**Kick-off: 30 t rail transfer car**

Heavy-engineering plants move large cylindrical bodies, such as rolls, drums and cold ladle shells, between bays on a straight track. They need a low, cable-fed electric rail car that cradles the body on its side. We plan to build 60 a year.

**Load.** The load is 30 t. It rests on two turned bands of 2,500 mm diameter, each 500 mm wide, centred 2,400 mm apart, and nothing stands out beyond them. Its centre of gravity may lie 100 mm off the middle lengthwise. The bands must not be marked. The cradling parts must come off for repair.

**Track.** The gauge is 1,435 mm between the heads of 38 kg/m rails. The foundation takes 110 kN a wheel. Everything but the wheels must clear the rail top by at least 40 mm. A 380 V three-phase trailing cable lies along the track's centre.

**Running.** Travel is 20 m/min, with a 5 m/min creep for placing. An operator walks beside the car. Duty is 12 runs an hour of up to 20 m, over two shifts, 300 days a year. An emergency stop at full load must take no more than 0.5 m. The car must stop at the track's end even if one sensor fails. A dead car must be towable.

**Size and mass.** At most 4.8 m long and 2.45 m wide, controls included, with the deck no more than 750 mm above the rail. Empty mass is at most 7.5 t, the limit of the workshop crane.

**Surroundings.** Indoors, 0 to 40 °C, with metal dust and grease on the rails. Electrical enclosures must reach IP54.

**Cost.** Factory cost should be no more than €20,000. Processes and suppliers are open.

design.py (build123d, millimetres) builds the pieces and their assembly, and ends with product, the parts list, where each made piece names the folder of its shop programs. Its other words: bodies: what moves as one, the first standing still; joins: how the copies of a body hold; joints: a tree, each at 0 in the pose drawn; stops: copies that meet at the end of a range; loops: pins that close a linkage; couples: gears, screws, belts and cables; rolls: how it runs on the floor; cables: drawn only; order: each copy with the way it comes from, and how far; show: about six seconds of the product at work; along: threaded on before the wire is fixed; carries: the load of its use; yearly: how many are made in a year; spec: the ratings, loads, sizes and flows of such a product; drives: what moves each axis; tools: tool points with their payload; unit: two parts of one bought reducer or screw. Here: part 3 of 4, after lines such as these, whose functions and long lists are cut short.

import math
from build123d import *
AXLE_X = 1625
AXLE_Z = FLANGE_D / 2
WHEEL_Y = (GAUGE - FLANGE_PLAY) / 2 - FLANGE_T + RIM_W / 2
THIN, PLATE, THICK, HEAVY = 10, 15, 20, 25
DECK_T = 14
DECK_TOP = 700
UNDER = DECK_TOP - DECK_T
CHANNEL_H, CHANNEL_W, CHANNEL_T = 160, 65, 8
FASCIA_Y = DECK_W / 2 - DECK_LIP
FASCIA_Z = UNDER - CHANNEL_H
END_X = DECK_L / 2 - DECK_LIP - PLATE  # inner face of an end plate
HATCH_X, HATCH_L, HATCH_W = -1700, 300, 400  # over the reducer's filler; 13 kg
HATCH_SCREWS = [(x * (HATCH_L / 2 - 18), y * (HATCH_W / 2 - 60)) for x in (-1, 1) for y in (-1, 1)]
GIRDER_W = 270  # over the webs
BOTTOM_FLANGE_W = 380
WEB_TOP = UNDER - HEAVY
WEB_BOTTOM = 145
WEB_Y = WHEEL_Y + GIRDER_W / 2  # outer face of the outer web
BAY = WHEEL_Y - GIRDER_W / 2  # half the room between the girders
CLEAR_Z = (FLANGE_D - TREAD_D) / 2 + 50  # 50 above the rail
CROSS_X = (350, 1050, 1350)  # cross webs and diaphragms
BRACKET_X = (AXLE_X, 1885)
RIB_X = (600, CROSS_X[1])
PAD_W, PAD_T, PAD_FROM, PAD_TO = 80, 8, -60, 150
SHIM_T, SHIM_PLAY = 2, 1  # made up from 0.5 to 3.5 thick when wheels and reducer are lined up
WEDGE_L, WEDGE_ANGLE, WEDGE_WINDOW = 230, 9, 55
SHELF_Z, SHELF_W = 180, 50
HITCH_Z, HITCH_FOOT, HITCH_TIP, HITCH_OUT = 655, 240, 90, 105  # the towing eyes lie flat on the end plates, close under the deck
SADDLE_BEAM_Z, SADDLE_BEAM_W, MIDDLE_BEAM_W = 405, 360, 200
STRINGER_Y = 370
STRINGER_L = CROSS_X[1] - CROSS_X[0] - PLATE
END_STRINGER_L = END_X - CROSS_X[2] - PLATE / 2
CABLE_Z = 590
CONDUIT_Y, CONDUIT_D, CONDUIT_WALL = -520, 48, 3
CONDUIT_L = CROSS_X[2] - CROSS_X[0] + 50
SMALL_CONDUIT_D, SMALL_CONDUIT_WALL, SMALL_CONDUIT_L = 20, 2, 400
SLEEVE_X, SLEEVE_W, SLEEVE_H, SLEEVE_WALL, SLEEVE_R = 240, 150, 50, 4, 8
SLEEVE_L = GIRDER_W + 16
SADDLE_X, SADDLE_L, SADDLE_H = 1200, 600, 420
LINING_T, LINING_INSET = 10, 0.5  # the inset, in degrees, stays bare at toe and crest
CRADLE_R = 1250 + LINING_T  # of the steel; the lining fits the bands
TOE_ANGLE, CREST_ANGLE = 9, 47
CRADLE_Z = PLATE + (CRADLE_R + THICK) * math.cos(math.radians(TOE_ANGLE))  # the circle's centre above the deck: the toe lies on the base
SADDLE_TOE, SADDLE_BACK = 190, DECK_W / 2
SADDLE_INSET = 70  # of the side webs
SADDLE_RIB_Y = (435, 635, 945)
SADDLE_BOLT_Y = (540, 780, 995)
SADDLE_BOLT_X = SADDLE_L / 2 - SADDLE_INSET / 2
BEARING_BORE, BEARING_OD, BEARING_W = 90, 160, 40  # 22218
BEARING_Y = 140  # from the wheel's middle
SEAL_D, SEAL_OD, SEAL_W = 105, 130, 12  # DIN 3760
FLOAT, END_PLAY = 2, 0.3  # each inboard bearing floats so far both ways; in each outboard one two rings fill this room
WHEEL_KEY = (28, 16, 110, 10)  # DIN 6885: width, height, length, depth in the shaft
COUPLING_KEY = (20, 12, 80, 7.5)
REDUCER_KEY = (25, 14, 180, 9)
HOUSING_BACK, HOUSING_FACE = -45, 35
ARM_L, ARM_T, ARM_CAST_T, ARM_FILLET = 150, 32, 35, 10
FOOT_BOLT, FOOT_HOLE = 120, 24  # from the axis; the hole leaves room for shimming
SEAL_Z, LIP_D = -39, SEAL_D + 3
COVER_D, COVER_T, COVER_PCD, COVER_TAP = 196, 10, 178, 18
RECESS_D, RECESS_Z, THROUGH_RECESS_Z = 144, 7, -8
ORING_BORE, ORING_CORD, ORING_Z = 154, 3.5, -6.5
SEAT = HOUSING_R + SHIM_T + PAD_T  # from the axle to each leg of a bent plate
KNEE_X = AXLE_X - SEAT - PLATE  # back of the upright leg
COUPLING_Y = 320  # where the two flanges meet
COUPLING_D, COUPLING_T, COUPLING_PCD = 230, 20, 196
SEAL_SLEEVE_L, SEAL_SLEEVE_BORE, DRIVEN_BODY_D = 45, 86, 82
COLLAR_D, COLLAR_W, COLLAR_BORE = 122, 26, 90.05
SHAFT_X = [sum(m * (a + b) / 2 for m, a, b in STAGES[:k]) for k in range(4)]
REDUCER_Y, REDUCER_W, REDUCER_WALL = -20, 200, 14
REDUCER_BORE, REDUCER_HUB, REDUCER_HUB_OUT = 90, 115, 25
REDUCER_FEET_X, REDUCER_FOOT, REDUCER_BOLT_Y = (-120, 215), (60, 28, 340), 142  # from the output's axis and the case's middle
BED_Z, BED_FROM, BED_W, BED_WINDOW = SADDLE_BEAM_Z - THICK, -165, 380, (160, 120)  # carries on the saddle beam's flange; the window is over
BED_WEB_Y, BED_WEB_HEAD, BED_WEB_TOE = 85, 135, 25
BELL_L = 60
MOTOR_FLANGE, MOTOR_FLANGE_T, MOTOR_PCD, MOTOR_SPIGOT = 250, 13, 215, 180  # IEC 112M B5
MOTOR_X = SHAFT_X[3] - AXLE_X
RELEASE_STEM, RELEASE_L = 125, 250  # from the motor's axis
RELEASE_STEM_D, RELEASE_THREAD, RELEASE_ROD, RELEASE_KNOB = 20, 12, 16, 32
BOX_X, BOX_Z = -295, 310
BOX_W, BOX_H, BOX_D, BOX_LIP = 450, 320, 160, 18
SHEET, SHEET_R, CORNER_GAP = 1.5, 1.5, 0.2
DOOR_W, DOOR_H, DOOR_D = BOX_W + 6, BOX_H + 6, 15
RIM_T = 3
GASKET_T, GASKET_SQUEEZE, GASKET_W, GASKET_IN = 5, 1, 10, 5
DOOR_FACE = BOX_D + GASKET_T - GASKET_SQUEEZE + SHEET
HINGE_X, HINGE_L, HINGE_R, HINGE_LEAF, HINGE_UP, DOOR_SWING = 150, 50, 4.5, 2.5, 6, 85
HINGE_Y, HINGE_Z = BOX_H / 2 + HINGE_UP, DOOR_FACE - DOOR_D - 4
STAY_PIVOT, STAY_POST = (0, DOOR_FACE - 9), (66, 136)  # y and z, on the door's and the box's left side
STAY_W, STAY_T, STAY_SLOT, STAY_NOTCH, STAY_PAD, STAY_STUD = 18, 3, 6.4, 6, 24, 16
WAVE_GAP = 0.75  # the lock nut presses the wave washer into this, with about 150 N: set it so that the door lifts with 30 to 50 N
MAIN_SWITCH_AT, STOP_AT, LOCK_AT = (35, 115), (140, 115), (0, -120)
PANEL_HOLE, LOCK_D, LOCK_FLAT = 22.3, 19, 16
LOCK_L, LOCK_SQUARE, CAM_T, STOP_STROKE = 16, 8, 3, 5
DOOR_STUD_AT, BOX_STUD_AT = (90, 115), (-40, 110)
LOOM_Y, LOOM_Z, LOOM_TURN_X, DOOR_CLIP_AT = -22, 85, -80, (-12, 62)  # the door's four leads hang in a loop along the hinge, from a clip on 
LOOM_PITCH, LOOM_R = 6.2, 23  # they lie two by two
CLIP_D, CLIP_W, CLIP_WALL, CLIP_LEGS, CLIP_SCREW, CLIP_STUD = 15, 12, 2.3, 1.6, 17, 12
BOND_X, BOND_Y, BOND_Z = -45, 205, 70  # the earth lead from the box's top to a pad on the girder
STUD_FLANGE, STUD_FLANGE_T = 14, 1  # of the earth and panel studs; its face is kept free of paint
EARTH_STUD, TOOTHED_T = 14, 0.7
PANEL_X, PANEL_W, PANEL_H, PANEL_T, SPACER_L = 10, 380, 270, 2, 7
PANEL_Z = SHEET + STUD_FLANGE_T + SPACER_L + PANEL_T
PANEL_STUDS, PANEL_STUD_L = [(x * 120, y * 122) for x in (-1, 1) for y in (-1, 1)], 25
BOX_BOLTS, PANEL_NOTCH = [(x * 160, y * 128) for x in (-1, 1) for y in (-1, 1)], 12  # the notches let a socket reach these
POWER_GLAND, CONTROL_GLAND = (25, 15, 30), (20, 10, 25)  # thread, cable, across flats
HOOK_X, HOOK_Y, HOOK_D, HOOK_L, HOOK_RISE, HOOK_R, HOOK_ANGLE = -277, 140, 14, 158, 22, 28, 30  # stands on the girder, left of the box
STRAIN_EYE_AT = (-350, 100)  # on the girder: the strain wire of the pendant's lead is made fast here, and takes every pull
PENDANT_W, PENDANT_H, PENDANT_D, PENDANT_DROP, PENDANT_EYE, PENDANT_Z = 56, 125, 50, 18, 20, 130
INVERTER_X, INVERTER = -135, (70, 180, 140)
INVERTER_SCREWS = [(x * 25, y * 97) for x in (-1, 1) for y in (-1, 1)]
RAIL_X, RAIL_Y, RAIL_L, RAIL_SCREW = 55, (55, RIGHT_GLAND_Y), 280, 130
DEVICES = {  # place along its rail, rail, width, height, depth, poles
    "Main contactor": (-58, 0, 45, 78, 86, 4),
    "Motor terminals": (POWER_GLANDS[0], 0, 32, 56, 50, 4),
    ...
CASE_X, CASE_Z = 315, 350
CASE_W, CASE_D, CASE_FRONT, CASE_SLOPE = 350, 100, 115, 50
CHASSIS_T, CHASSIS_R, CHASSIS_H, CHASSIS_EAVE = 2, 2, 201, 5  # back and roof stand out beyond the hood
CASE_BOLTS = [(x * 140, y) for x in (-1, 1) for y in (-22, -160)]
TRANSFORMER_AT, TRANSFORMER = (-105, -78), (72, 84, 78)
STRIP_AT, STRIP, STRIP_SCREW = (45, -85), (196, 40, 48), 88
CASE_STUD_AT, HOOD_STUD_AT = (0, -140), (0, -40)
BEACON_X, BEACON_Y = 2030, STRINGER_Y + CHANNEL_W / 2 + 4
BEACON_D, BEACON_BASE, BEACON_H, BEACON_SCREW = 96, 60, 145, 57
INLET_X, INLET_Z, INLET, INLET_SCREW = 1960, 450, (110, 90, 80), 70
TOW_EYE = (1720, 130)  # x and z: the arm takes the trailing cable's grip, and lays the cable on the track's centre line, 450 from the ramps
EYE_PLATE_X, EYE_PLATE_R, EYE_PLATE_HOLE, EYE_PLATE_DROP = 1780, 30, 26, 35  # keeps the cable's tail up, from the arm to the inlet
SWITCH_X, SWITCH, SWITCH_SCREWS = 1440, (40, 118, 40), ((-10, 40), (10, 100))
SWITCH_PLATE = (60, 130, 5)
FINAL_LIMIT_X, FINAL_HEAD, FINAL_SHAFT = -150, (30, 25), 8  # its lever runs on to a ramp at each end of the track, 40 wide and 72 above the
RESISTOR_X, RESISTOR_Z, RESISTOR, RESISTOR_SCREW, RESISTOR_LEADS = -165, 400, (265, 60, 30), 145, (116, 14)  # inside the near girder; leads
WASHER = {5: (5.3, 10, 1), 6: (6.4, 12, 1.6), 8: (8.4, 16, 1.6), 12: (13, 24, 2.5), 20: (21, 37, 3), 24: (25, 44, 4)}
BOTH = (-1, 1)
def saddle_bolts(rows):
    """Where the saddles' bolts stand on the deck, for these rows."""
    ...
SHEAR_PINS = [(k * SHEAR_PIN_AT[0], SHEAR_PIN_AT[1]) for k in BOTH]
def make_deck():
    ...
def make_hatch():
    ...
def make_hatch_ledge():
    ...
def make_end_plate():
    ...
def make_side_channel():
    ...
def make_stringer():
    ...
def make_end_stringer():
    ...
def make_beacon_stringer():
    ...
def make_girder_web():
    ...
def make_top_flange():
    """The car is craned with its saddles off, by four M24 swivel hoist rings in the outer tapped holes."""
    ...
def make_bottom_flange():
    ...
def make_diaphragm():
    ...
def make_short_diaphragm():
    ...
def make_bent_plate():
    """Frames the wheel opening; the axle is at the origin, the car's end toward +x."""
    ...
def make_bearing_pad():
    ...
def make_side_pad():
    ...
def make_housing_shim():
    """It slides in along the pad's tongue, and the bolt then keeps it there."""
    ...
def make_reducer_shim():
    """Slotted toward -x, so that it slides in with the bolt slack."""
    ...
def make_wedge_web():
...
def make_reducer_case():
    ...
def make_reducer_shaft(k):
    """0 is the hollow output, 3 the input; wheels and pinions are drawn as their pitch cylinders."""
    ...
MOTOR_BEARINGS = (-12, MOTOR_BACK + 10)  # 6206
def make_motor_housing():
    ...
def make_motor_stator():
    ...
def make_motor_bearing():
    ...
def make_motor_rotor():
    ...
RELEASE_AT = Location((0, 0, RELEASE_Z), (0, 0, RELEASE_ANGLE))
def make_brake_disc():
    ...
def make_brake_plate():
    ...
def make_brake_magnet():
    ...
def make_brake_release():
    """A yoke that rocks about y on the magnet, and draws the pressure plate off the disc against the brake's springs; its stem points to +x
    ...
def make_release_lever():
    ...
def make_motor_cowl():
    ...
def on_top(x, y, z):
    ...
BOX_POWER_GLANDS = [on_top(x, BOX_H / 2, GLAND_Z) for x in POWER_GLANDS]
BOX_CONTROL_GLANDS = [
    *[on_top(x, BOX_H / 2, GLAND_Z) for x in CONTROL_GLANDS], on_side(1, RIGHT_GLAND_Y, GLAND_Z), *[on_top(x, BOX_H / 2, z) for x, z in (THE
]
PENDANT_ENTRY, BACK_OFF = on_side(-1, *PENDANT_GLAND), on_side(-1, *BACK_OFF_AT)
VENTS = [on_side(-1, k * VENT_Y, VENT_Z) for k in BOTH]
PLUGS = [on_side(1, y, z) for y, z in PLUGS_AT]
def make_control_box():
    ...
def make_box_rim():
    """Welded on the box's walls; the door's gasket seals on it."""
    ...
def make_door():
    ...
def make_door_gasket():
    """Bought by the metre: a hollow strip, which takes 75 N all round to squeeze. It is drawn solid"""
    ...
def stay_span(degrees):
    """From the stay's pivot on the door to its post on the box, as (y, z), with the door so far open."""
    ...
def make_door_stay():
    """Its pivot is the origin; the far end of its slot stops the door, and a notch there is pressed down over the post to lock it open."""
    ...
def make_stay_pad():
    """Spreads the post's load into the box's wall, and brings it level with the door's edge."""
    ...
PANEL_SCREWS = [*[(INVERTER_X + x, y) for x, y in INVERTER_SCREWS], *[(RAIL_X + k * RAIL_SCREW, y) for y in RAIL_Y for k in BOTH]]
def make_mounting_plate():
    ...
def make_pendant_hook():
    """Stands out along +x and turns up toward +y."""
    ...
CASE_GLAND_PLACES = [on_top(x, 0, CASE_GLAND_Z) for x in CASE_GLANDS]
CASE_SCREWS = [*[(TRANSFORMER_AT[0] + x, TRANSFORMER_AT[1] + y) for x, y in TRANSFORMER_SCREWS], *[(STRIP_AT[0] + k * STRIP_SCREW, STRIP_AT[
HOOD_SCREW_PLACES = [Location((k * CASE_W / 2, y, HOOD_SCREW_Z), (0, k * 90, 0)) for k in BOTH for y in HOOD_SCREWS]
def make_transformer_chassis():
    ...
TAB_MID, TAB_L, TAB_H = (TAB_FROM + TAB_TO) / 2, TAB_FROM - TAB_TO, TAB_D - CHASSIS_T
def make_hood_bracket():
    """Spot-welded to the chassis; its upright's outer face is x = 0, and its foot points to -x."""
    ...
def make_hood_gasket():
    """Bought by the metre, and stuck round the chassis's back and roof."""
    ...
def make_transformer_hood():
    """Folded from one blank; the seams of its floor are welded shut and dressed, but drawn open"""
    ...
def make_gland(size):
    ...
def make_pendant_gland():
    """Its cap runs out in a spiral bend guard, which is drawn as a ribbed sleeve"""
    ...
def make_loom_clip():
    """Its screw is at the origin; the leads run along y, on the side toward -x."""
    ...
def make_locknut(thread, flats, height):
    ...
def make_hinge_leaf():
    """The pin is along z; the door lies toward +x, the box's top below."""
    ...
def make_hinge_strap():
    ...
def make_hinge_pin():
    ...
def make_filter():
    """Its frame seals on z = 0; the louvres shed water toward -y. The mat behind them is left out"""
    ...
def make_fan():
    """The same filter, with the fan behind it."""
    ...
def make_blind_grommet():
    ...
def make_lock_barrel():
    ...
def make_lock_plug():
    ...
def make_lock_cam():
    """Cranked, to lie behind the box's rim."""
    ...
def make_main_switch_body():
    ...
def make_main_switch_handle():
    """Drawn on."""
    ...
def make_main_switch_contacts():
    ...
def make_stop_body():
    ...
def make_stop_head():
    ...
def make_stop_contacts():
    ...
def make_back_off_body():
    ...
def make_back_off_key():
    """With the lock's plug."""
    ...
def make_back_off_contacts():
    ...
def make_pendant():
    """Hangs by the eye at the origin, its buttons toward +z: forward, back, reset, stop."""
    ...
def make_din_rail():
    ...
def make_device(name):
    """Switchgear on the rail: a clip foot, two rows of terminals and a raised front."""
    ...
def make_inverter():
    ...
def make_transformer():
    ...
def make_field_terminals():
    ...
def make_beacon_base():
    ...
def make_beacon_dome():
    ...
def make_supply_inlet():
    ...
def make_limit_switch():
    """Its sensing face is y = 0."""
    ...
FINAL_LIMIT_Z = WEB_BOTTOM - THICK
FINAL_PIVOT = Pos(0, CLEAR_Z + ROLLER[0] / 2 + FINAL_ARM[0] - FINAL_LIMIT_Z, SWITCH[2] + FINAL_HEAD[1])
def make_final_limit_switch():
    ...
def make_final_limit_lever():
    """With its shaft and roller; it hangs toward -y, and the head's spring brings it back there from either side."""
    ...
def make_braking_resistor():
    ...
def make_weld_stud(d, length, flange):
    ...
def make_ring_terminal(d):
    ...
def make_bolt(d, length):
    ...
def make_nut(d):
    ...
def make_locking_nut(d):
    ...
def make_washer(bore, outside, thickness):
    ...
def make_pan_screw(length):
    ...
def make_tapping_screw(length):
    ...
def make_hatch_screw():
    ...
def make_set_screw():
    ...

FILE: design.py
# ======================================================================== where things lie
def across(x, thickness):
    """A plate that stands across the car, its middle at x."""
    return Plane.YZ.offset(x - thickness / 2).location


def along(y, thickness):
    """A plate that stands along the car, its middle at y."""
    return Plane.XZ.offset(-y - thickness / 2).location


def facing(k):
    return Rot(0, 0, 0 if k > 0 else 180)


def key_places(keyways):
    return [Plane((d / 2 - key[3], 0, z), (0, 0, 1), (1, 0, 0)).location for key, d, z in keyways]


def housing_place(side, end, way):
    """way: 1 for the housing outboard of the wheel, -1 inboard."""
    out = side * way
    return Plane((end * AXLE_X, side * (WHEEL_Y + way * BEARING_Y), AXLE_Z), (0, 0, 1) if out == -end else (-end, 0, 0), (0, out, 0)).location


FLIP, ON_EDGE = Rot(180, 0, 0), Rot(-90, 0, 0)
CORNERS = [(side, end) for side in BOTH for end in BOTH]  # the wheels at end -1 are driven
GIRDERS = [Pos(0, side * WHEEL_Y, 0) for side in BOTH]
KNEES = [g * Pos(0, k * BEARING_Y, 0) * facing(end) * Pos(AXLE_X, 0, AXLE_Z) for g in GIRDERS for end in BOTH for k in BOTH]
WEDGES = [g * Pos(0, k * (GIRDER_W - PLATE) / 2, 0) * facing(end) * Pos(KNEE_X, 0, 0) for g in GIRDERS for end in BOTH for k in BOTH]
SADDLES = [Pos(end * SADDLE_X, 0, DECK_TOP) * facing(side) for side, end in CORNERS]
WHEELS = [Plane((end * AXLE_X, side * WHEEL_Y, AXLE_Z), (0, 0, 1), (0, side, 0)).location for side, end in CORNERS]
BOXES = [(side, end, way) for side, end in CORNERS for way in (1, -1)]
HOUSINGS = [housing_place(*box) for box in BOXES]
THROUGH = [k for k, (side, end, way) in enumerate(BOXES) if end < 0 and way < 0]
BLIND = [k for k in range(len(BOXES)) if k not in THROUGH]
PADS = [k * p for k in KNEES for p in (Pos(0, 0, SEAT) * FLIP, Location((-SEAT, 0, 0), (0, 90, 0)))]  # level, then upright
RETAINERS = [WHEELS[k // 2] * (FLIP if k % 2 else Pos()) * Pos(0, 0, BEARING_Y + BEARING_W / 2) for k in BLIND]
FEET = [foot for h in HOUSINGS for foot in sorted([h * arm.location for arm in HOUSING_ARMS], key=lambda p: -p.position.Z)]  # upper, then side
LINE = Plane((-AXLE_X, 0, AXLE_Z), (0, 0, 1), (0, 1, 0)).location
COUPLINGS = [w * Pos(0, 0, COUPLING_Y - WHEEL_Y) for w in WHEELS[::2]]
COUPLING_BOLTS = [c * Pos(x, y) for c in COUPLINGS for x, y in COUPLING_HOLES]
COLLAR = LINE * Pos(0, 0, REDUCER_Y - REDUCER_HUB_OUT - COLLAR_W)
REDUCER = Pos(-AXLE_X, REDUCER_Y, AXLE_Z) * Plane.XZ.location
MOTOR = Plane((MOTOR_X, REDUCER_Y - BELL_L, AXLE_Z), (0, 0, -1), (0, 1, 0)).location
RELEASE = MOTOR * RELEASE_AT
LEVER = RELEASE * Location((RELEASE_STEM, 0, 0), (0, 90, 0))
BED = Pos(-AXLE_X, REDUCER_Y + REDUCER_W / 2, BED_Z)
REDUCER_BOLTS = [BED * Location((x, y, -SHIM_T), (0, 0, math.copysign(90, y))) for x, y in BED_HOLES]  # on the soles of its feet
BOX = Pos(BOX_X, -WEB_Y - THIN, BOX_Z) * Plane.XZ.location
DOOR = BOX * Pos(0, 0, DOOR_FACE)
PANEL = BOX * Pos(0, 0, PANEL_Z)
HINGES = [BOX * Location((k * HINGE_X, HINGE_Y, HINGE_Z), (0, -90, 0)) for k in BOTH]
PENDANT = BOX * Pos(HOOK_X, HOOK_Y - (PENDANT_EYE - HOOK_D) / 2, PENDANT_Z)
STRAIN_EYE = BOX * Plane((*STRAIN_EYE_AT, EYE_PLATE_DROP - THIN), (0, -1, 0), (1, 0, 0)).location
CLIP_Z = LOOM_Z + LOOM_R + CLIP_W / 2
CLIP_STUDS = [  # in the box, on its door
    BOX * Plane((BOX_W / 2 - SHEET, LOOM_Y + CLIP_SCREW, CLIP_Z), (0, 1, 0), (-1, 0, 0)).location, DOOR * Plane((DOOR_CLIP_AT[0], DOOR_CLIP_AT[1] - CLIP_SCREW, -SHEET), (0, -1, 0), (0, 0, -1)).location,
]
STAY_STUDS = [BOX * Plane((-DOOR_W / 2, *at), (0, *tuple(stay_span(0))[:2]), (-1, 0, 0)).location for at in (STAY_PIVOT, STAY_POST)]
STAY_Z = 1 + WASHER[6][2]  # along these studs: the stay lies between two nylon washers
STAY_NUT_Z = STAY_Z + STAY_T + WASHER[6][2]
CASE = Pos(CASE_X, -WEB_Y - THIN, CASE_Z) * Plane.XZ.location
STUDS = [  # earth: in the box, on its door, on the chassis, on the box's top, in the hood
    BOX * on_top(BOX_STUD_AT[0], SHEET - BOX_H / 2, BOX_STUD_AT[1]), DOOR * Pos(*DOOR_STUD_AT, -SHEET) * FLIP * Rot(0, 0, 90), CASE * Pos(*CASE_STUD_AT, CHASSIS_T),
    BOX * on_top(BOND_X, BOX_H / 2, BOND_Z) * Rot(0, 0, 90), CASE * Pos(*HOOD_STUD_AT, CASE_D - SHEET) * FLIP,
]
LUG_Z = STUD_FLANGE_T + TOOTHED_T  # on each of these: toothed washer on the bare flange, ring terminal, plain washer, nut
BOND = BOX * Pos(BOND_X, BOND_Y) * Rot(0, 0, -90)
CONTROL_GLAND_PLACES = [*[(BOX * g, SHEET) for g in BOX_CONTROL_GLANDS], *[(CASE * g, CHASSIS_T) for g in CASE_GLAND_PLACES]]
INLET_AT = Plane((INLET_X, THIN - BAY, INLET_Z), (-1, 0, 0), (0, 1, 0)).location
SWITCHES = [Plane((end * SWITCH_X, BOTTOM_FLANGE_W / 2 - WHEEL_Y, CLEAR_Z), (-1, 0, 0), (0, 1, 0)).location for end in BOTH]
FINAL_LIMIT = Plane((FINAL_LIMIT_X, BOTTOM_FLANGE_W / 2 - WHEEL_Y, FINAL_LIMIT_Z), (-1, 0, 0), (0, 1, 0)).location
FINAL_SWITCH = FINAL_LIMIT * Pos(0, 0, SWITCH_PLATE[2])
RESISTOR_AT = Plane((RESISTOR_X, THIN - BAY, RESISTOR_Z), (-1, 0, 0), (0, 1, 0)).location
PADDED = [  # each mounting pad's face
    *[BOX * Pos(*b) for b in BOX_BOLTS], *[CASE * Pos(*b) for b in CASE_BOLTS], *[INLET_AT * Pos(k * INLET_SCREW, 0) for k in BOTH], BOND, *[RESISTOR_AT * Pos(k * RESISTOR_SCREW, 0) for k in BOTH],
]
BEACON = Pos(BEACON_X, BEACON_Y, FASCIA_Z) * FLIP
BEACON_WAY_X, BEACON_WAY_Z = CROSS_X[2] + (PLATE + SMALL_CONDUIT_D) / 2, FASCIA_Z - SMALL_CONDUIT_D / 2
STRINGER_Z = UNDER - CHANNEL_H / 2
SLEEVES = [g * Pos(e * SLEEVE_X, 0, CABLE_Z) * Plane.XZ.location for g in GIRDERS for e in BOTH]
CONDUITS = [Location((e * (CROSS_X[0] + CROSS_X[2]) / 2, CONDUIT_Y, CABLE_Z), (0, 90, 0)) for e in BOTH]
SMALL_CONDUITS = [Location((BEACON_WAY_X, 0, BEACON_WAY_Z), (90, 0, 0)), Location((END_X - END_STRINGER_L / 2 - 50, BEACON_Y, BEACON_WAY_Z), (0, 90, 0))]
TUBE_ENDS = {
    name: [tube_at * turn * Pos(0, 0, length / 2) for tube_at in tubes for turn in (Pos(), FLIP)]
    for name, tubes, length in (("Edge trim", SLEEVES, SLEEVE_L), ("Conduit bush", CONDUITS, CONDUIT_L), ("Small conduit bush", SMALL_CONDUITS, SMALL_CONDUIT_L))
}
END_STRINGERS = [Pos(end * (END_X - END_STRINGER_L / 2), side * STRINGER_Y, STRINGER_Z) * facing(side) * ON_EDGE for side, end in CORNERS]

if __name__ == "__main__":
    web, top_flange, bottom_flange, deep_diaphragm, short_diaphragm = make_girder_web(), make_top_flange(), make_bottom_flange(), make_diaphragm(), make_short_diaphragm()
    bent_plate, bearing_pad, side_pad, wedge_web, wedge_flange, cable_sleeve = make_bent_plate(), make_bearing_pad(), make_side_pad(), make_wedge_web(), make_wedge_flange(), make_cable_sleeve()
    saddle_beam_web, saddle_beam_flange, middle_beam_web, middle_beam_flange = make_saddle_beam_web(), make_saddle_beam_flange(), make_middle_beam_web(), make_middle_beam_flange()
    stringer, end_stringer, side_channel, end_plate = make_stringer(), make_end_stringer(), make_side_channel(), make_end_plate()
    gusset, bracket, deck_rib, knee_rib, nut_pad, mounting_pad = make_gusset(), make_bracket(), make_deck_rib(), make_knee_rib(), make_nut_pad(), make_mounting_pad()
    conduit, small_conduit, bed_web, switch_plate, shear_pin = make_conduit(), make_small_conduit(), make_drive_bed_web(), make_switch_plate(), make_shear_pin()
    saddle_base, saddle_back, saddle_top, saddle_face, saddle_web = make_saddle_base(), make_saddle_back(), make_saddle_top(), make_saddle_face(), make_saddle_web()
    saddle_ribs = [make_low_saddle_rib(), make_middle_saddle_rib(), make_high_saddle_rib()]
    saddle_lining, towing_eye = make_saddle_lining(), make_towing_eye()
    rib_places = [[s * Pos(k * (SADDLE_BOLT_X - 1), 0, PLATE) * along(y + PLATE / 2, PLATE) for s in SADDLES for k in BOTH] for y in SADDLE_RIB_Y]
    saddle_bolt_places = [s * Pos(k * SADDLE_BOLT_X, y, PLATE) for s in SADDLES for k in BOTH for y in SADDLE_BOLT_Y]

    wheel, idle_axle, driven_axle, housing, blind_cover, through_cover = make_wheel(), make_idle_axle(), make_driven_axle(), make_bearing_housing(), make_blind_cover(), make_through_cover()
    outer_ring, inner_ring, shaft_seal, o_ring, nipple = make_bearing_outer_ring(), make_bearing_inner_ring(), make_shaft_seal(), make_o_ring(), make_grease_nipple()
    retainer, seal_sleeve, wheel_key, coupling_key = make_bearing_end_plate(), make_seal_sleeve(), make_key(WHEEL_KEY), make_key(COUPLING_KEY)
    coupling_hub, coupling_sleeve, locating_ring, relief_valve = make_coupling_hub(), make_coupling_sleeve(), make_locating_ring(), make_relief_valve()
    housing_shim, reducer_shim, reducer_bolt, hood_bracket, blind_grommet = make_housing_shim(), make_reducer_shim(), make_bolt(20, 55), make_hood_bracket(), make_blind_grommet()
    saddle_bolt, foot_bolt, coupling_bolt, long_m12, short_m12 = make_bolt(24, 60), make_bolt(20, 90), make_bolt(16, 65), make_bolt(12, 35), make_bolt(12, 30)
    cover_bolt, case_bolt, box_bolt, inlet_bolt, box_washer = make_bolt(8, 25), make_bolt(8, 10), make_bolt(8, 12), make_bolt(8, 20), make_washer(*WASHER[8])
    foot_nut, coupling_nut, earth_nut, saddle_washer, foot_washer = make_locking_nut(20), make_locking_nut(16), make_nut(6), make_washer(*WASHER[24]), make_washer(*WASHER[20])
    pan_screw, switch_screw, hatch_screw, set_screw, spacer = make_pan_screw(8), make_pan_screw(40), make_hatch_screw(), make_set_screw(), make_washer(*WASHER[8][:2], SPACER_L)
    power_gland, power_locknut, control_gland, control_locknut = make_gland(POWER_GLAND), make_locknut(25, 32, 6), make_gland(CONTROL_GLAND), make_locknut(20, 26, 6)
    hinge_leaf, hinge_strap, fitting_nut, din_rail, earth_stud, ring_terminal = make_hinge_leaf(), make_hinge_strap(), make_locknut(22, 27, 5), make_din_rail(), make_weld_stud(6, EARTH_STUD, STUD_FLANGE), make_ring_terminal(6)
    motor_bearing, limit_switch, hinge_pin, earth_washer = make_motor_bearing(), make_limit_switch(), make_hinge_pin(), make_washer(6.4, 11, TOOTHED_T)
    welded_nut, motor_washer, panel_stud, panel_nut = make_nut(20), make_washer(*WASHER[12]), make_weld_stud(8, PANEL_STUD_L, STUD_FLANGE), make_locking_nut(8)
    stay_stud, small_washer, stay_nut = make_weld_stud(6, STAY_STUD, 7.5), make_washer(*WASHER[6]), make_locking_nut(6)
    edge_trim, conduit_bush, small_bush = make_edge_trim(), make_conduit_bush(CONDUIT_D, CONDUIT_WALL), make_conduit_bush(SMALL_CONDUIT_D, SMALL_CONDUIT_WALL)
    clip_stud, loom_clip, clip_washer, clip_nut = make_weld_stud(5, CLIP_STUD, 6.5), make_loom_clip(), make_washer(*WASHER[5]), make_locking_nut(5)
    sheet_screw, cable_eye = make_tapping_screw(9.5), make_cable_eye()
    device = {name: PANEL * Pos(size[0], RAIL_Y[size[1]]) * make_device(name) for name, size in DEVICES.items()}
    washer_t = WASHER[20][2]

    assembly = Compound(children=[
        Pos(0, 0, UNDER) * make_deck(),  # Deck-1
        Pos(HATCH_X, 0, UNDER - THIN) * make_hatch_ledge(),  # Hatch ledge-1
        Pos(HATCH_X, 0, UNDER) * make_hatch(),  # Hatch-1
        *[Pos(HATCH_X + x, y, DECK_TOP) * hatch_screw for x, y in HATCH_SCREWS],  # Hatch screw
        *[g * facing(side) * Pos(0, 0, WEB_TOP) * top_flange for g, side in zip(GIRDERS, BOTH)],  # Top flange
        *[g * along(k * (GIRDER_W - PLATE) / 2, PLATE) * web for g in GIRDERS for k in BOTH],  # Girder web
        *[g * Pos(0, 0, WEB_BOTTOM - THICK) * bottom_flange for g in GIRDERS],  # Bottom flange
        *[g * across(e * x, PLATE) * Pos(0, WEB_TOP) * deep_diaphragm for g in GIRDERS for e in BOTH for x in CROSS_X],  # Diaphragm
        *[g * across(e * x, PLATE) * Pos(0, WEB_TOP) * short_diaphragm for g in GIRDERS for e in BOTH for x in BRACKET_X],  # Short diaphragm
        *[k * bent_plate for k in KNEES],  # Bent plate
        *[p * bearing_pad for p in PADS[::2]],  # Bearing pad
        *[p * side_pad for p in PADS[1::2]],  # Side pad
        *[w * along(0, PLATE) * wedge_web for w in WEDGES],  # Wedge web
        *[k * Location((-SEAT - PLATE, 0, CLEAR_Z + THIN - AXLE_Z), (0, WEDGE_ANGLE, 0)) * Pos(0, 0, -THIN) * wedge_flange for k in KNEES],  # Wedge flange
        *[p * cable_sleeve for p in SLEEVES],  # Cable sleeve
        *[across(e * x, PLATE) * saddle_beam_web for e in BOTH for x in CROSS_X[1:]],  # Saddle beam web
        *[Pos(e * SADDLE_X, 0, SADDLE_BEAM_Z - THICK) * saddle_beam_flange for e in BOTH],  # Saddle beam flange
        *[across(e * CROSS_X[0], PLATE) * middle_beam_web for e in BOTH],  # Middle beam web
        *[Pos(e * CROSS_X[0], 0, WEB_BOTTOM) * middle_beam_flange for e in BOTH],  # Middle beam flange
        *[Pos(k * (STRINGER_L + PLATE), s * STRINGER_Y, STRINGER_Z) * facing(s) * ON_EDGE * stringer for s in BOTH for k in (-1, 0, 1)],  # Stringer
        *[p * end_stringer for p in END_STRINGERS[:3]],  # End stringer
        END_STRINGERS[3] * make_beacon_stringer(),  # Beacon stringer-1
        *[Pos(0, s * FASCIA_Y, STRINGER_Z) * facing(-s) * ON_EDGE * side_channel for s in BOTH],  # Side channel
        *[across(e * (END_X + PLATE / 2), PLATE) * end_plate for e in BOTH],  # End plate
        *[Pos(e * (END_X + PLATE), 0, HITCH_Z) * Rot(0, 0, -90 * e) * towing_eye for e in BOTH],  # Towing eye
        *[facing(s) * across(s * e * CROSS_X[2], THIN) * gusset for s, e in CORNERS],  # Gusset
        *[facing(s) * across(s * e * x, THIN) * bracket for s, e in CORNERS for x in BRACKET_X],  # Bracket
        *[facing(s) * across(s * e * x, THIN) * deck_rib for s, e in CORNERS for x in RIB_X],  # Deck rib
        *[Pos(e * (KNEE_X + CROSS_X[2] + THIN / 2) / 2, s * (WEB_Y + SHELF_W / 2), SHELF_Z) * knee_rib for s, e in CORNERS],  # Knee rib
        *[Pos(x, y, WEB_TOP) * nut_pad for row in SADDLE_BOLT_Y[::2] for x, y in saddle_bolts([row])],  # Nut pad
        *[p * Pos(0, 0, -THIN) * mounting_pad for p in PADDED],  # Mounting pad
        *[p * conduit for p in CONDUITS],  # Conduit
        *[p * small_conduit for p in SMALL_CONDUITS],  # Small conduit
        *[p * edge_trim for p in TUBE_ENDS["Edge trim"]],  # Edge trim
        *[p * conduit_bush for p in TUBE_ENDS["Conduit bush"]],  # Conduit bush
        *[p * small_bush for p in TUBE_ENDS["Small conduit bush"]],  # Small conduit bush
        BED * make_drive_bed(),  # Drive bed-1
        *[Pos(-CROSS_X[2] - PLATE / 2, BED.position.Y, SADDLE_BEAM_Z) * along(k * BED_WEB_Y, PLATE) * bed_web for k in BOTH],  # Drive bed web
        *[s * switch_plate for s in [*SWITCHES, FINAL_LIMIT]],  # Switch plate
        Pos(TOW_EYE[0], 0, TOW_EYE[1]) * along(0, PLATE) * make_tow_arm(),  # Tow arm-1
        Pos(EYE_PLATE_X, 0, FASCIA_Z - EYE_PLATE_DROP) * along(-BEACON_Y, THIN) * cable_eye,  # Cable eye-1
        STRAIN_EYE * Pos(0, 0, -THIN / 2) * cable_eye,  # Cable eye-2
        *[s * saddle_base for s in SADDLES],  # Saddle base
        *[s * across(k * (SADDLE_L / 2 - SADDLE_INSET - PLATE / 2), PLATE) * saddle_web for s in SADDLES for k in (-1, 0, 1)],  # Saddle web
        *[s * Pos(0, 0, PLATE) * along(SADDLE_BACK - PLATE / 2, PLATE) * saddle_back for s in SADDLES],  # Saddle back
        *[s * Pos(0, 0, CRADLE_Z) * Rot(TOE_ANGLE, 0, 0) * Pos(0, 0, -CRADLE_R) * saddle_face for s in SADDLES],  # Saddle face
        *[s * Pos(0, 0, SADDLE_H - THICK) * saddle_top for s in SADDLES],  # Saddle top
        *[s * Pos(0, 0, CRADLE_Z) * Rot(TOE_ANGLE + LINING_INSET, 0, 0) * Pos(0, 0, -CRADLE_R) * saddle_lining for s in SADDLES],  # Saddle lining
        *[p * saddle_ribs[0] for p in rib_places[0]],  # Low saddle rib
        *[p * saddle_ribs[1] for p in rib_places[1]],  # Middle saddle rib
        *[p * saddle_ribs[2] for p in rib_places[2]],  # High saddle rib
        *[s * Pos(x, y, 1 - DECK_T) * shear_pin for s in SADDLES for x, y in SHEAR_PINS],  # Shear pin
        *[p * saddle_washer for p in saddle_bolt_places],  # Saddle washer
        *[p * Pos(0, 0, WASHER[24][2]) * saddle_bolt for p in saddle_bolt_places],  # Saddle bolt
        *[w * wheel for w in WHEELS],  # Wheel
        *[w * driven_axle for w in WHEELS[::2]],  # Driven axle
        *[w * idle_axle for w in WHEELS[1::2]],  # Idle axle
        *[w * key_places(AXLE_KEYWAYS)[0] * wheel_key for w in WHEELS],  # Wheel key
        *[h * housing for h in HOUSINGS],  # Bearing housing
        *[h * outer_ring for h in HOUSINGS],  # Bearing outer ring
        *[h * inner_ring for h in HOUSINGS],  # Bearing inner ring
        *[h * Pos(0, 0, z) * locating_ring for h in HOUSINGS[::2] for z in (-BEARING_W / 2 - FLOAT, BEARING_W / 2)],  # Locating ring
        *[h * Pos(0, 0, SEAL_Z) * shaft_seal for h in HOUSINGS],  # Shaft seal
        # A through cover's seal has its lip outward: dirt stays out, and old grease escapes under it.
        *[HOUSINGS[k] * Pos(0, 0, HOUSING_FACE + RECESS_Z - SEAL_W) * shaft_seal for k in THROUGH],  # Shaft seal
        *[HOUSINGS[k] * Pos(0, 0, HOUSING_FACE) * blind_cover for k in BLIND],  # Blind cover
        *[HOUSINGS[k] * Pos(0, 0, HOUSING_FACE) * through_cover for k in THROUGH],  # Through cover
        *[h * Pos(0, 0, HOUSING_FACE + ORING_Z) * o_ring for h in HOUSINGS],  # Cover O-ring
        *[h * Pos(x, y, HOUSING_FACE + COVER_T) * cover_bolt for h in HOUSINGS for x, y in COVER_HOLES],  # Cover bolt
        *[h * NIPPLE_AT.location * nipple for h in HOUSINGS],  # Grease nipple
        *[HOUSINGS[k] * Pos(0, 0, HOUSING_FACE) * Pos(*RELIEF_VALVE_AT) * relief_valve for k in BLIND],  # Relief valve
        *[r * retainer for r in RETAINERS],  # Bearing end plate
        *[r * Pos(x, y, THIN) * short_m12 for r in RETAINERS for x, y in RETAINER_HOLES],  # End plate bolt
        *[p * Pos(0, 0, PAD_T) * housing_shim for p in PADS],  # Housing shim
        *[f * Pos(0, 0, -ARM_T - washer_t) * FLIP * foot_bolt for f in FEET],  # Foot bolt
        *[f * Pos(0, 0, -ARM_T - washer_t) * foot_washer for f in FEET],  # Foot washer
        *[f * Pos(0, 0, SHIM_T + PAD_T + PLATE) * foot_washer for f in FEET[::2]],  # Foot nut washer
        *[f * Pos(0, 0, SHIM_T + PAD_T + PLATE + washer_t) * Rot(0, 0, 30) * foot_nut for f in FEET[::2]],  # Foot nut
        *[k * Location((-SEAT - PLATE, 0, -FOOT_BOLT), (0, -90, 30)) * welded_nut for k in KNEES],  # Welded nut
        *[w * Pos(0, 0, SEAL_SLEEVE_L - SLEEVE_END) * FLIP * seal_sleeve for w in WHEELS[::2]],  # Seal sleeve
        *[c * p * coupling_hub for c in COUPLINGS for p in (Pos(), FLIP)],  # Coupling hub
        *[c * p * coupling_sleeve for c in COUPLINGS for p in (Pos(), FLIP)],  # Coupling sleeve
        *[w * key_places(DRIVEN_KEYWAYS)[1] * coupling_key for w in WHEELS[::2]],  # Coupling key
        *[LINE * p * coupling_key for p in key_places(LINE_KEYWAYS)[:2]],  # Coupling key
        *[w * facing(-1) * key_places(DRIVEN_KEYWAYS)[1] * coupling_key for w in WHEELS[::2]],  # Coupling key
        *[LINE * facing(-1) * p * coupling_key for p in key_places(LINE_KEYWAYS)[:2]],  # Coupling key
        *[b * Pos(0, 0, COUPLING_T) * coupling_bolt for b in COUPLING_BOLTS],  # Coupling bolt
        *[b * Pos(0, 0, -COUPLING_T) * FLIP * coupling_nut for b in COUPLING_BOLTS],  # Coupling nut
        LINE * make_line_shaft(),  # Line shaft-1
        LINE * key_places(LINE_KEYWAYS)[2] * make_key(REDUCER_KEY),  # Reducer key-1
        COLLAR * make_set_collar(),  # Set collar-1
        *[COLLAR * p * set_screw for p in COLLAR_SCREWS],  # Set screw
        REDUCER * make_reducer_case(),  # Reducer case-1
        REDUCER * make_reducer_shaft(0),  # Reducer output-1
        REDUCER * Pos(SHAFT_X[1], 0) * make_reducer_shaft(1),  # Reducer slow shaft-1
        REDUCER * Pos(SHAFT_X[2], 0) * make_reducer_shaft(2),  # Reducer fast shaft-1
        REDUCER * Pos(SHAFT_X[3], 0) * make_reducer_shaft(3),  # Reducer input-1
        MOTOR * make_motor_housing(),  # Motor housing-1
        MOTOR * make_motor_stator(),  # Motor stator-1
        MOTOR * make_motor_rotor(),  # Motor rotor-1
        *[MOTOR * Pos(0, 0, z) * motor_bearing for z in MOTOR_BEARINGS],  # Motor bearing
        MOTOR * make_brake_disc(),  # Brake disc-1
        MOTOR * make_brake_plate(),  # Brake plate-1
        MOTOR * make_brake_magnet(),  # Brake magnet-1
        RELEASE * make_brake_release(),  # Brake release-1
        LEVER * make_release_lever(),  # Release lever-1
        MOTOR * make_motor_cowl(),  # Motor cowl-1
        *[MOTOR * Pos(x, y, -MOTOR_FLANGE_T) * FLIP * motor_washer for x, y in MOTOR_HOLES],  # Motor washer
        *[MOTOR * Pos(x, y, -MOTOR_FLANGE_T - WASHER[12][2]) * FLIP * long_m12 for x, y in MOTOR_HOLES],  # Motor bolt
        *[b * reducer_shim for b in REDUCER_BOLTS],  # Reducer shim
        *[b * Pos(0, 0, -REDUCER_FOOT[1]) * FLIP * foot_washer for b in REDUCER_BOLTS],  # Reducer washer
        *[b * Pos(0, 0, -REDUCER_FOOT[1] - washer_t) * FLIP * reducer_bolt for b in REDUCER_BOLTS],  # Reducer bolt
        BOX * make_control_box(),  # Control box-1
        BOX * Pos(0, 0, BOX_D - RIM_T) * make_box_rim(),  # Box rim-1
        DOOR * Rot(0, 180, 0) * make_door(),  # Door-1
        DOOR * Pos(0, 0, -SHEET - GASKET_T) * make_door_gasket(),  # Door gasket-1
        *[h * hinge_leaf for h in HINGES],  # Hinge leaf
        *[h * hinge_strap for h in HINGES],  # Hinge strap
        *[h * Pos(0, 0, -HINGE_L / 2) * hinge_pin for h in HINGES],  # Hinge pin
        STAY_STUDS[1] * FLIP * make_stay_pad(),  # Stay pad-1
        *[s * stay_stud for s in STAY_STUDS],  # Stay stud
        *[s * Pos(0, 0, z) * small_washer for z in (STAY_Z - WASHER[6][2], STAY_Z + STAY_T) for s in STAY_STUDS],  # Friction washer
        STAY_STUDS[0] * Pos(0, 0, STAY_Z) * make_door_stay(),  # Door stay-1
        STAY_STUDS[1] * Pos(0, 0, STAY_NUT_Z) * make_washer(*WASHER[6][:2], 0.5),  # Wave washer-1
        *[s * Pos(0, 0, STAY_NUT_Z + gap) * stay_nut for s, gap in zip(STAY_STUDS, (0.1, WAVE_GAP))],  # Stay nut
        BOX * VENTS[0] * make_fan(),  # Fan-1
        BOX * VENTS[1] * make_filter(),  # Dust filter-1
        *[BOX * p * blind_grommet for p in PLUGS],  # Blind grommet
        DOOR * Pos(*LOCK_AT) * make_lock_barrel(),  # Lock barrel-1
        DOOR * Pos(*LOCK_AT) * make_lock_plug(),  # Lock plug-1
        DOOR * Pos(*LOCK_AT) * make_lock_cam(),  # Lock cam-1
        DOOR * Pos(*LOCK_AT, -LOCK_L - CAM_T) * FLIP * pan_screw,  # Cam screw-1
        DOOR * Pos(*LOCK_AT, -SHEET) * make_locknut(LOCK_D, 22, 3),  # Lock nut-1
        DOOR * Pos(*MAIN_SWITCH_AT) * make_main_switch_body(),  # Main switch body-1
        DOOR * Pos(*MAIN_SWITCH_AT) * make_main_switch_handle(),  # Main switch handle-1
        DOOR * Pos(*MAIN_SWITCH_AT) * make_main_switch_contacts(),  # Main switch contacts-1
        DOOR * Pos(*STOP_AT) * make_stop_body(),  # Stop button body-1
        DOOR * Pos(*STOP_AT) * make_stop_head(),  # Stop button head-1
        DOOR * Pos(*STOP_AT) * make_stop_contacts(),  # Stop button contacts-1
        *[DOOR * Pos(*at, -SHEET) * fitting_nut for at in (MAIN_SWITCH_AT, STOP_AT)],  # Fitting nut
        BOX * BACK_OFF * Pos(0, 0, -SHEET) * fitting_nut,  # Fitting nut-3
        BOX * BACK_OFF * make_back_off_body(),  # Back-off switch body-1
        BOX * BACK_OFF * make_back_off_key(),  # Back-off key-1
        BOX * BACK_OFF * make_back_off_contacts(),  # Back-off switch contacts-1
        *[s * clip_stud for s in CLIP_STUDS],  # Clip stud
        *[s * Pos(0, 0, STUD_FLANGE_T) * loom_clip for s in CLIP_STUDS],  # Loom clip
        *[s * Pos(0, 0, STUD_FLANGE_T + CLIP_LEGS) * clip_washer for s in CLIP_STUDS],  # Clip washer
        *[s * Pos(0, 0, STUD_FLANGE_T + CLIP_LEGS + WASHER[5][2]) * Rot(0, 0, 30) * clip_nut for s in CLIP_STUDS],  # Clip nut
        *[s * earth_stud for s in STUDS],  # Earth stud
        *[s * Pos(0, 0, STUD_FLANGE_T) * earth_washer for s in STUDS],  # Earth washer
        *[s * Pos(0, 0, LUG_Z) * ring_terminal for s in STUDS],  # Ring terminal
        *[s * Pos(0, 0, LUG_Z + 1) * small_washer for s in STUDS],  # Earth plain washer
        *[s * Pos(0, 0, LUG_Z + 1 + WASHER[6][2]) * earth_nut for s in STUDS],  # Earth nut
        BOND * make_washer(8.4, 15, 0.8),  # Frame earth washer-1
        BOND * Pos(0, 0, 0.8) * make_ring_terminal(8),  # Frame ring terminal-1
        BOND * Pos(0, 0, 1.8) * box_washer,  # Frame plain washer-1
        BOND * Pos(0, 0, 1.8 + WASHER[8][2]) * box_bolt,  # Frame earth bolt-1
        BOX * Location((HOOK_X, HOOK_Y, -THIN), (0, -90, 0)) * make_pendant_hook(),  # Pendant hook-1
        PENDANT * make_pendant(),  # Pendant-1
        PANEL * Pos(0, 0, -PANEL_T) * make_mounting_plate(),  # Mounting plate-1
        *[BOX * Pos(x, y, SHEET) * panel_stud for x, y in PANEL_STUDS],  # Panel stud
        *[BOX * Pos(x, y, SHEET + STUD_FLANGE_T) * spacer for x, y in PANEL_STUDS],  # Spacer
        *[PANEL * Pos(x, y) * panel_nut for x, y in PANEL_STUDS],  # Panel nut
        *[BOX * Pos(x, y, SHEET) * box_washer for x, y in BOX_BOLTS],  # Box washer
        *[BOX * Pos(x, y, SHEET + WASHER[8][2]) * box_bolt for x, y in BOX_BOLTS],  # Box bolt
        PANEL * Pos(INVERTER_X, 0) * make_inverter(),  # Inverter-1
        *[PANEL * Pos(RAIL_X, y) * din_rail for y in RAIL_Y],  # Mounting rail
        *[PANEL * Pos(x, y, 2 if k < len(INVERTER_SCREWS) else 1) * sheet_screw for k, (x, y) in enumerate(PANEL_SCREWS)],  # Panel screw
        device["Breaker"],  # Breaker-1
        device["Control breaker"],  # Control breaker-1
        device["Main contactor"],  # Main contactor-1
        device["Brake contactor"],  # Brake contactor-1
        device["Brake rectifier"],  # Brake rectifier-1
        device["Safety relay"],  # Safety relay-1
        device["Travel relay"],  # Travel relay-1
        device["Motor terminals"],  # Motor terminals-1
        device["Supply terminals"],  # Supply terminals-1
        device["Earth terminals"],  # Earth terminals-1
        device["Control terminals"],  # Control terminals-1
        *[BOX * g * power_gland for g in BOX_POWER_GLANDS],  # Power gland
        *[BOX * g * Pos(0, 0, -SHEET) * power_locknut for g in BOX_POWER_GLANDS],  # Power gland nut
        *[g * control_gland for g, wall in CONTROL_GLAND_PLACES],  # Control gland
        *[g * Pos(0, 0, -wall) * control_locknut for g, wall in CONTROL_GLAND_PLACES],  # Control gland nut
        BOX * PENDANT_ENTRY * make_pendant_gland(),  # Pendant gland-1
        BOX * PENDANT_ENTRY * Pos(0, 0, -SHEET) * control_locknut,  # Control gland nut-14
        CASE * make_transformer_chassis(),  # Transformer chassis-1
        *[CASE * facing(k) * Pos(CASE_W / 2 - SHEET, k * TAB_MID, CHASSIS_T) * hood_bracket for k in BOTH],  # Hood bracket
        CASE * make_hood_gasket(),  # Hood gasket-1
        CASE * make_transformer_hood(),  # Transformer hood-1
        CASE * Pos(*TRANSFORMER_AT, CHASSIS_T) * make_transformer(),  # Transformer-1
        CASE * Pos(*STRIP_AT, CHASSIS_T) * make_field_terminals(),  # Field terminals-1
        *[CASE * Pos(x, y, CHASSIS_T + 2) * sheet_screw for x, y in CASE_SCREWS],  # Chassis screw
        *[CASE * p * sheet_screw for p in HOOD_SCREW_PLACES],  # Hood screw
        *[CASE * Pos(x, y, CHASSIS_T) * case_bolt for x, y in CASE_BOLTS],  # Chassis bolt
        INLET_AT * make_supply_inlet(),  # Supply inlet-1
        *[INLET_AT * Pos(k * INLET_SCREW, 0, 12) * inlet_bolt for k in BOTH],  # Inlet bolt
        RESISTOR_AT * make_braking_resistor(),  # Braking resistor-1
        *[RESISTOR_AT * Pos(k * RESISTOR_SCREW, 0, 2) * case_bolt for k in BOTH],  # Resistor bolt
        FINAL_SWITCH * make_final_limit_switch(),  # Final limit switch-1
        FINAL_SWITCH * FINAL_PIVOT * make_final_limit_lever(),  # Final limit lever-1

        *[s * Pos(0, 0, SWITCH_PLATE[2]) * limit_switch for s in SWITCHES],  # Limit switch
        *[s * Pos(x, y, SWITCH_PLATE[2] + SWITCH[2] - 5) * switch_screw for s in [*SWITCHES, FINAL_LIMIT] for x, y in SWITCH_SCREWS],  # Switch screw
        BEACON * make_beacon_base(),  # Beacon base-1
        BEACON * make_beacon_dome(),  # Beacon dome-1
        *[BEACON * Pos(k * BEACON_SCREW, 0, 2) * pan_screw for k in BOTH],  # Beacon screw
    ])


# ======================================================================== the product
def of(name, *numbers):
    return [f"{name}-{n}" for n in numbers]


def share(name, count, group=0):
    """The copies that belong to one girder, saddle or housing, when each has so many."""
    return of(name, *range(group * count + 1, (group + 1) * count + 1))


def joined(firsts, seconds, how="weld"):
    return [[a, b, how] for a in firsts for b in seconds]


def paired(firsts, seconds, how="weld"):
    return [[a, b, how] for a, b in zip(firsts, seconds)]


def put(copies, way=None, travel=100):
    return {"put": copies, "from": [round(v, 4) for v in way], "travel": travel} if way else {"put": copies}


def from_below(copies, way):
    """Up into the frame's middle bay, in over the cross beam's flange, and then on to its seat from this side."""
    return {"put": copies, "path": [[80 * v for v in way], [MIDDLE_BEAM_W / 2, 0, 0], [0, 0, -500]]}


def group(name, steps):
    return {"group": name, "steps": steps}


def axis_of(place, k=1):
    return tuple(k * v for v in Plane(place).z_dir)


def made(finish, material="mild steel S235", **more):
    return {"material": material, "finish": finish, **more}


def bought(name, finish=None, material=None, grams=None, **more):
    return {"bought": name, **{k: v for k, v in (("finish", finish), ("material", material), ("grams", grams)) if v}, **more}


def thread(male, d, pitch, start, end):
    return {"male": male, "d": d, "pitch": pitch, "from": list(start), "to": list(end)}


YELLOW, RED, BLACK, GREY, BLUE = "#d8a511 paint", "#93261c paint", "#1d1d1d paint", "#c4bfb0 paint", "#3f5f78 paint"
FRAME_PIECES = [
    "Deck", "Hatch ledge", "Hatch", "Top flange", "Girder web", "Bottom flange", "Diaphragm", "Short diaphragm", "Bent plate", "Bearing pad", "Side pad", "Wedge web", "Wedge flange",
    "Cable sleeve", "Saddle beam web", "Saddle beam flange", "Middle beam web", "Middle beam flange", "Stringer", "End stringer", "Beacon stringer", "Side channel", "End plate",
    "Gusset", "Bracket", "Deck rib", "Knee rib", "Nut pad", "Mounting pad", "Conduit", "Small conduit", "Drive bed", "Drive bed web", "Switch plate", "Tow arm", "Cable eye", "Towing eye",
]
SADDLE_RIBS = ["Low saddle rib", "Middle saddle rib", "High saddle rib"]
MADE = {
    **{name: made(YELLOW) for name in FRAME_PIECES},  # Q235B
    **{name: made(RED) for name in ["Saddle base", "Saddle web", "Saddle back", "Saddle face", "Saddle top", *SADDLE_RIBS]},
    "Wheel": made("#33302c paint", "alloy steel 42CrMo4"),  # cast, its tread left bare; milled round as it is beyond the lathe's swing
    **{name: made("ground steel", "steel C45") for name in ("Driven axle", "Idle axle", "Line shaft")},  # from bar that is bought quenched and tempered
    "Seal sleeve": made("ground steel", "steel C45"),
    "Set collar": made(BLACK, "steel C45"),
    "Bearing housing": made(BLACK, "cast steel"),
    **{name: made(BLACK) for name in ("Blind cover", "Through cover")},
    "Bearing end plate": made("blackened steel", "structural steel S355"),
    "Locating ring": made("blackened steel"),
    **{name: made("zinc steel", "galvanised steel DX51D") for name in ("Housing shim", "Reducer shim", "Mounting plate")},
    **{name: made(GREY, "steel DC01") for name in ("Control box", "Box rim", "Door", "Stay pad")},
    "Pendant hook": made(BLACK),
    **{name: made(BLACK, "steel DC01") for name in ("Transformer chassis", "Hood bracket")},
    "Transformer hood": made("#a82018 paint", "steel DC01"),
    "Door stay": made("stainless steel", "stainless steel 304"),
}
BEARING_NAME = "spherical roller bearing 22218 W33, 90 x 160 x 40, 330 kN"
COUPLING_NAME = "flanged gear coupling, crowned teeth, 6300 N m, bores 75 with two opposite keyways, 1 degree a mesh, 3 mm end float, grease packed"
REDUCER_NAME = "foot-mounted helical gear reducer, three stages, 90 to 1, 4000 N m, hollow output 90, IEC 112 B5 input"
MOTOR_NAME = "IEC induction motor 112M B5 with spring-applied brake 40 N m and spring-return hand release, 4 kW, 1440 rpm, 380 V, 8.8 A, class F, IP55"
MAIN_SWITCH_NAME = "main switch for door mounting 22 mm, 4 poles, 400 V 25 A, shrouded terminals, handle padlockable when off, IP65"
STOP_NAME = "emergency stop button 22 mm, 40 mm head, twist release, with contact block 2 NC, 240 V 3 A"
FINAL_LIMIT_NAME = "safety position switch with spring-centred roller lever 60 mm, 70 degrees each way, 2 NC forced open at 25 degrees either way and 1 NC for each way, 240 V 3 A, IP67"
BACK_OFF_NAME = "panel key switch 22 mm, 2 positions, spring return, 2 NO + 1 NC, 240 V 3 A, IP65"
LOCK_NAME = "quarter-turn cam lock 19 x 16 with key-locked wing handle"
BEACON_NAME = "flashing LED beacon with sounder, 36 V 5 W"
GLAND_NAMES = "nylon cable gland M25 x 1.5, closed on a 15 mm cable, IP68", "nylon cable gland M20 x 1.5, closed on a 10 mm cable, IP68"
# Bolts are class 8.8. In tapped holes and welded nuts they are set with thread locker, like the set screws; no join is listed for it
BOUGHT = {
    "Hatch screw": bought("ISO10642 M10x25"),
    "Saddle bolt": bought("ISO4017 M24x60", "blackened steel"),
    "Saddle washer": bought("ISO7089 M24", "blackened steel"),
    "Cover bolt": bought("ISO4017 M8x25", "blackened steel"),
    "Cover O-ring": bought("ORING 154x3.5", material="rubber NBR"),
    "End plate bolt": bought("ISO4017 M12x30"),
    "Motor bolt": bought("ISO4017 M12x35"),
    "Motor washer": bought("ISO7089 M12"),
    "Reducer bolt": bought("ISO4017 M20x55", "blackened steel"),
    "Foot bolt": bought("ISO4017 M20x90", "blackened steel"),
    "Shear pin": bought("ISO2338 40x40", RED, "mild steel S235"),
    "Saddle lining": bought("polyurethane sheet, 90 Shore A, 10 thick, 810 x 600", "#a8742a plastic", "rubber polyurethane", 5800),
    **{name: bought("ISO7089 M20", "blackened steel") for name in ("Foot washer", "Foot nut washer", "Reducer washer")},
    "Foot nut": bought("ISO7040 M20", "blackened steel"),
    "Welded nut": bought("ISO4032 M20", YELLOW, "mild steel S235"),
    "Coupling bolt": bought("ISO4017 M16x65"),
    "Coupling nut": bought("ISO7040 M16"),
    "Set screw": bought("ISO4026 M12x16"),
    "Inlet bolt": bought("ISO4017 M8x20"),
    **{name: bought("ISO4017 M8x12") for name in ("Box bolt", "Frame earth bolt")},
    **{name: bought("ISO7089 M8") for name in ("Box washer", "Frame plain washer")},
    "Panel nut": bought("ISO7040 M8"),
    **{name: bought("ISO4017 M8x10") for name in ("Chassis bolt", "Resistor bolt")},
    **{name: bought("TAPPING 4.8x9.5") for name in ("Panel screw", "Chassis screw", "Hood screw")},
    **{name: bought("ISO7045 M5x8") for name in ("Beacon screw", "Cam screw")},
    "Switch screw": bought("ISO7045 M5x40"),
    "Earth nut": bought("ISO4032 M6"),
    "Earth plain washer": bought("ISO7089 M6"),
    "Earth washer": bought("toothed lock washer 6.4, DIN 6798 A", "zinc steel", "spring steel", 0.4),
    "Frame earth washer": bought("toothed lock washer 8.4, DIN 6798 A", "zinc steel", "spring steel", 0.8),
    "Frame ring terminal": bought("ring terminal M8, 4 to 6 mm2", "tin", "copper", 1.8),
    "Hinge pin": bought("slotted spring pin ISO 8752 4 x 50, heavy duty, 11.24 kN", "oiled spring steel", "spring steel", 3),
    "Friction washer": bought("NYLON M6"),
    "Wave washer": bought("DIN137 M6"),
    "Stay nut": bought("ISO7040 M6"),
    "Fan": bought("louvred filter fan for a 92 x 92 cut-out, snap-in, with mat, seal and finger guard, 220 V 12 W, 25 m3/h, IP54", "grey plastic", "abs", 550),
    "Dust filter": bought("louvred outlet filter for a 92 x 92 cut-out, snap-in, with mat and seal, IP54", "grey plastic", "abs", 60),
    "Blind grommet": bought("blind grommet for an 8 mm hole in 1.5 mm sheet, EPDM, IP67", "black rubber", "rubber EPDM", 0.5),
    "Door gasket": bought("soft hollow D-profile strip 10 x 5, self-adhesive EPDM, 0.05 N a mm at 1 mm squeeze, 1460 long", "black rubber", "rubber EPDM", 25),
    "Hood gasket": bought("closed-cell sponge strip 6 x 4, self-adhesive, soft, 1290 long", "black foam", "foam", 5),
    "Edge trim": bought("clip-on edge trim for a 4 mm wall, PVC on a steel core, 375 long", "black plastic", "pvc", 30),
    "Conduit bush": bought("barbed push-in conduit bush for tube 48 x 3, TPE", "black rubber", "TPE", 5),
    "Small conduit bush": bought("barbed push-in conduit bush for tube 20 x 2, TPE", "black rubber", "TPE", 1.5),
    "Wheel key": bought("parallel key DIN6885 A 28 x 16 x 110, steel C45", "bright steel", "steel C45", 365),
    "Coupling key": bought("parallel key DIN6885 A 20 x 12 x 80, steel C45", "bright steel", "steel C45", 142),
    "Reducer key": bought("parallel key DIN6885 A 25 x 14 x 180, steel C45", "bright steel", "steel C45", 479),
    "Bearing outer ring": bought(BEARING_NAME, "ground steel", "bearing steel 100Cr6", 1250),
    "Bearing inner ring": bought(BEARING_NAME, "ground steel", "bearing steel 100Cr6", 2150),
    "Shaft seal": bought("rotary shaft seal 105 x 130 x 12, type A, nbr", "black rubber", "rubber NBR", 115),
    "Grease nipple": bought("conical grease nipple M10 x 1 to DIN 71412 A", "zinc steel", "zinc steel", 6, threads=[thread(True, 10, 1, (0, 0, -5.5), (0, 0, 0))]),
    "Relief valve": bought("grease relief fitting M10 x 1, opens at 0.1 to 0.3 bar", "zinc steel", "zinc steel", 8, threads=[thread(True, 10, 1, (0, 0, -6), (0, 0, 0))]),
    "Coupling hub": bought(COUPLING_NAME, "blackened steel", "steel C45", 4400),
    "Coupling sleeve": bought(COUPLING_NAME, BLACK, "steel C45", 7600),
    "Reducer case": bought(REDUCER_NAME, BLUE, "cast iron", 104000, threads=[thread(False, 12, 1.75, (SHAFT_X[3] + x, y, BELL_L), (SHAFT_X[3] + x, y, BELL_L - BELL_T)) for x, y in MOTOR_HOLES]),
    **{name: bought(REDUCER_NAME, "ground steel", "case-hardening steel 16MnCr5", grams) for name, grams in (("Reducer output", 32000), ("Reducer slow shaft", 15000), ("Reducer fast shaft", 8200), ("Reducer input", 1800))},
    "Motor housing": bought(MOTOR_NAME, BLUE, "cast iron", 17000),
    "Motor stator": bought(MOTOR_NAME, "copper", "electrical steel and copper", 17000),
    "Motor rotor": bought(MOTOR_NAME, "steel", "steel C45", 11000),
    "Motor bearing": bought(MOTOR_NAME, "ground steel", "bearing steel 100Cr6", 200),
    "Brake disc": bought(MOTOR_NAME, "black linings", "steel hub, aluminium disc with linings", 480),
    "Brake plate": bought(MOTOR_NAME, "zinc steel", "mild steel S235", 1100),
    "Brake magnet": bought(MOTOR_NAME, "zinc steel", "mild steel S235", 4700),
    "Brake release": bought(MOTOR_NAME, "zinc steel", "mild steel S235", 220, threads=[thread(False, RELEASE_THREAD, 1.75, (RELEASE_STEM, 0, 0), (RELEASE_STEM - 20, 0, 0))]),
    "Release lever": bought("screw-in lever M12 with ball knob, rod 16, 125 long", "red paint", "mild steel S235", 190, threads=[thread(True, RELEASE_THREAD, 1.75, (0, 0, 0), (0, 0, -15))]),
    "Motor cowl": bought(MOTOR_NAME, BLUE, "mild steel S235", 1000),
    "Hinge leaf": bought("weld-on hinge fork 50 mm, for a 4 mm pin", GREY, "mild steel S235", 34),
    "Hinge strap": bought("weld-on hinge eye 25 mm, for a 4 mm pin", GREY, "mild steel S235", 22),
    "Lock barrel": bought(LOCK_NAME, "black paint", "zinc die-cast", 22, threads=[thread(True, LOCK_D, 1, (0, 0, 0), (0, 0, 0.1 - LOCK_L))]),
    "Lock plug": bought(LOCK_NAME, "black paint", "zinc die-cast", 40, threads=[thread(False, 5, 0.8, (0, 0, 0.2 - LOCK_L - CAM_T), (0, 0, 9 - LOCK_L))]),
    "Lock cam": bought("cranked cam 30 mm, square hole 8", "zinc steel", "mild steel S235", 12),
    "Lock nut": bought("thin nut M19 x 1", "zinc steel", "zinc steel", 3, threads=[thread(False, LOCK_D, 1, (0, 0, 0), (0, 0, -3))]),
    "Main switch body": bought(MAIN_SWITCH_NAME, "red plastic", "pa6", 20, threads=[thread(True, 22, 1.5, (0, 0, 0), (0, 0, -13))]),
    "Main switch handle": bought(MAIN_SWITCH_NAME, "red plastic", "pa6", 18),
    "Main switch contacts": bought(MAIN_SWITCH_NAME, "grey plastic", "pa6", 110),
    "Stop button body": bought(STOP_NAME, "black plastic", "pa6", 14, threads=[thread(True, 22, 1.5, (0, 0, 0), (0, 0, -13))]),
    "Stop button head": bought(STOP_NAME, "red plastic", "pa6", 14),
    "Stop button contacts": bought(STOP_NAME, "grey plastic", "pa6", 28),
    "Back-off switch body": bought(BACK_OFF_NAME, "black plastic", "pa6", 12, threads=[thread(True, 22, 1.5, (0, 0, 0), (0, 0, -13))]),
    "Back-off key": bought(BACK_OFF_NAME, "chrome", "zinc die-cast", 24),
    "Back-off switch contacts": bought(BACK_OFF_NAME, "grey plastic", "pa6", 40),
    "Loom clip": bought("cushioned steel cable clamp for a 15 mm bundle, 12 wide, one hole for M5", "zinc steel", "zinc steel", 8),
    "Clip washer": bought("ISO7089 M5"),
    "Clip nut": bought("ISO7040 M5"),
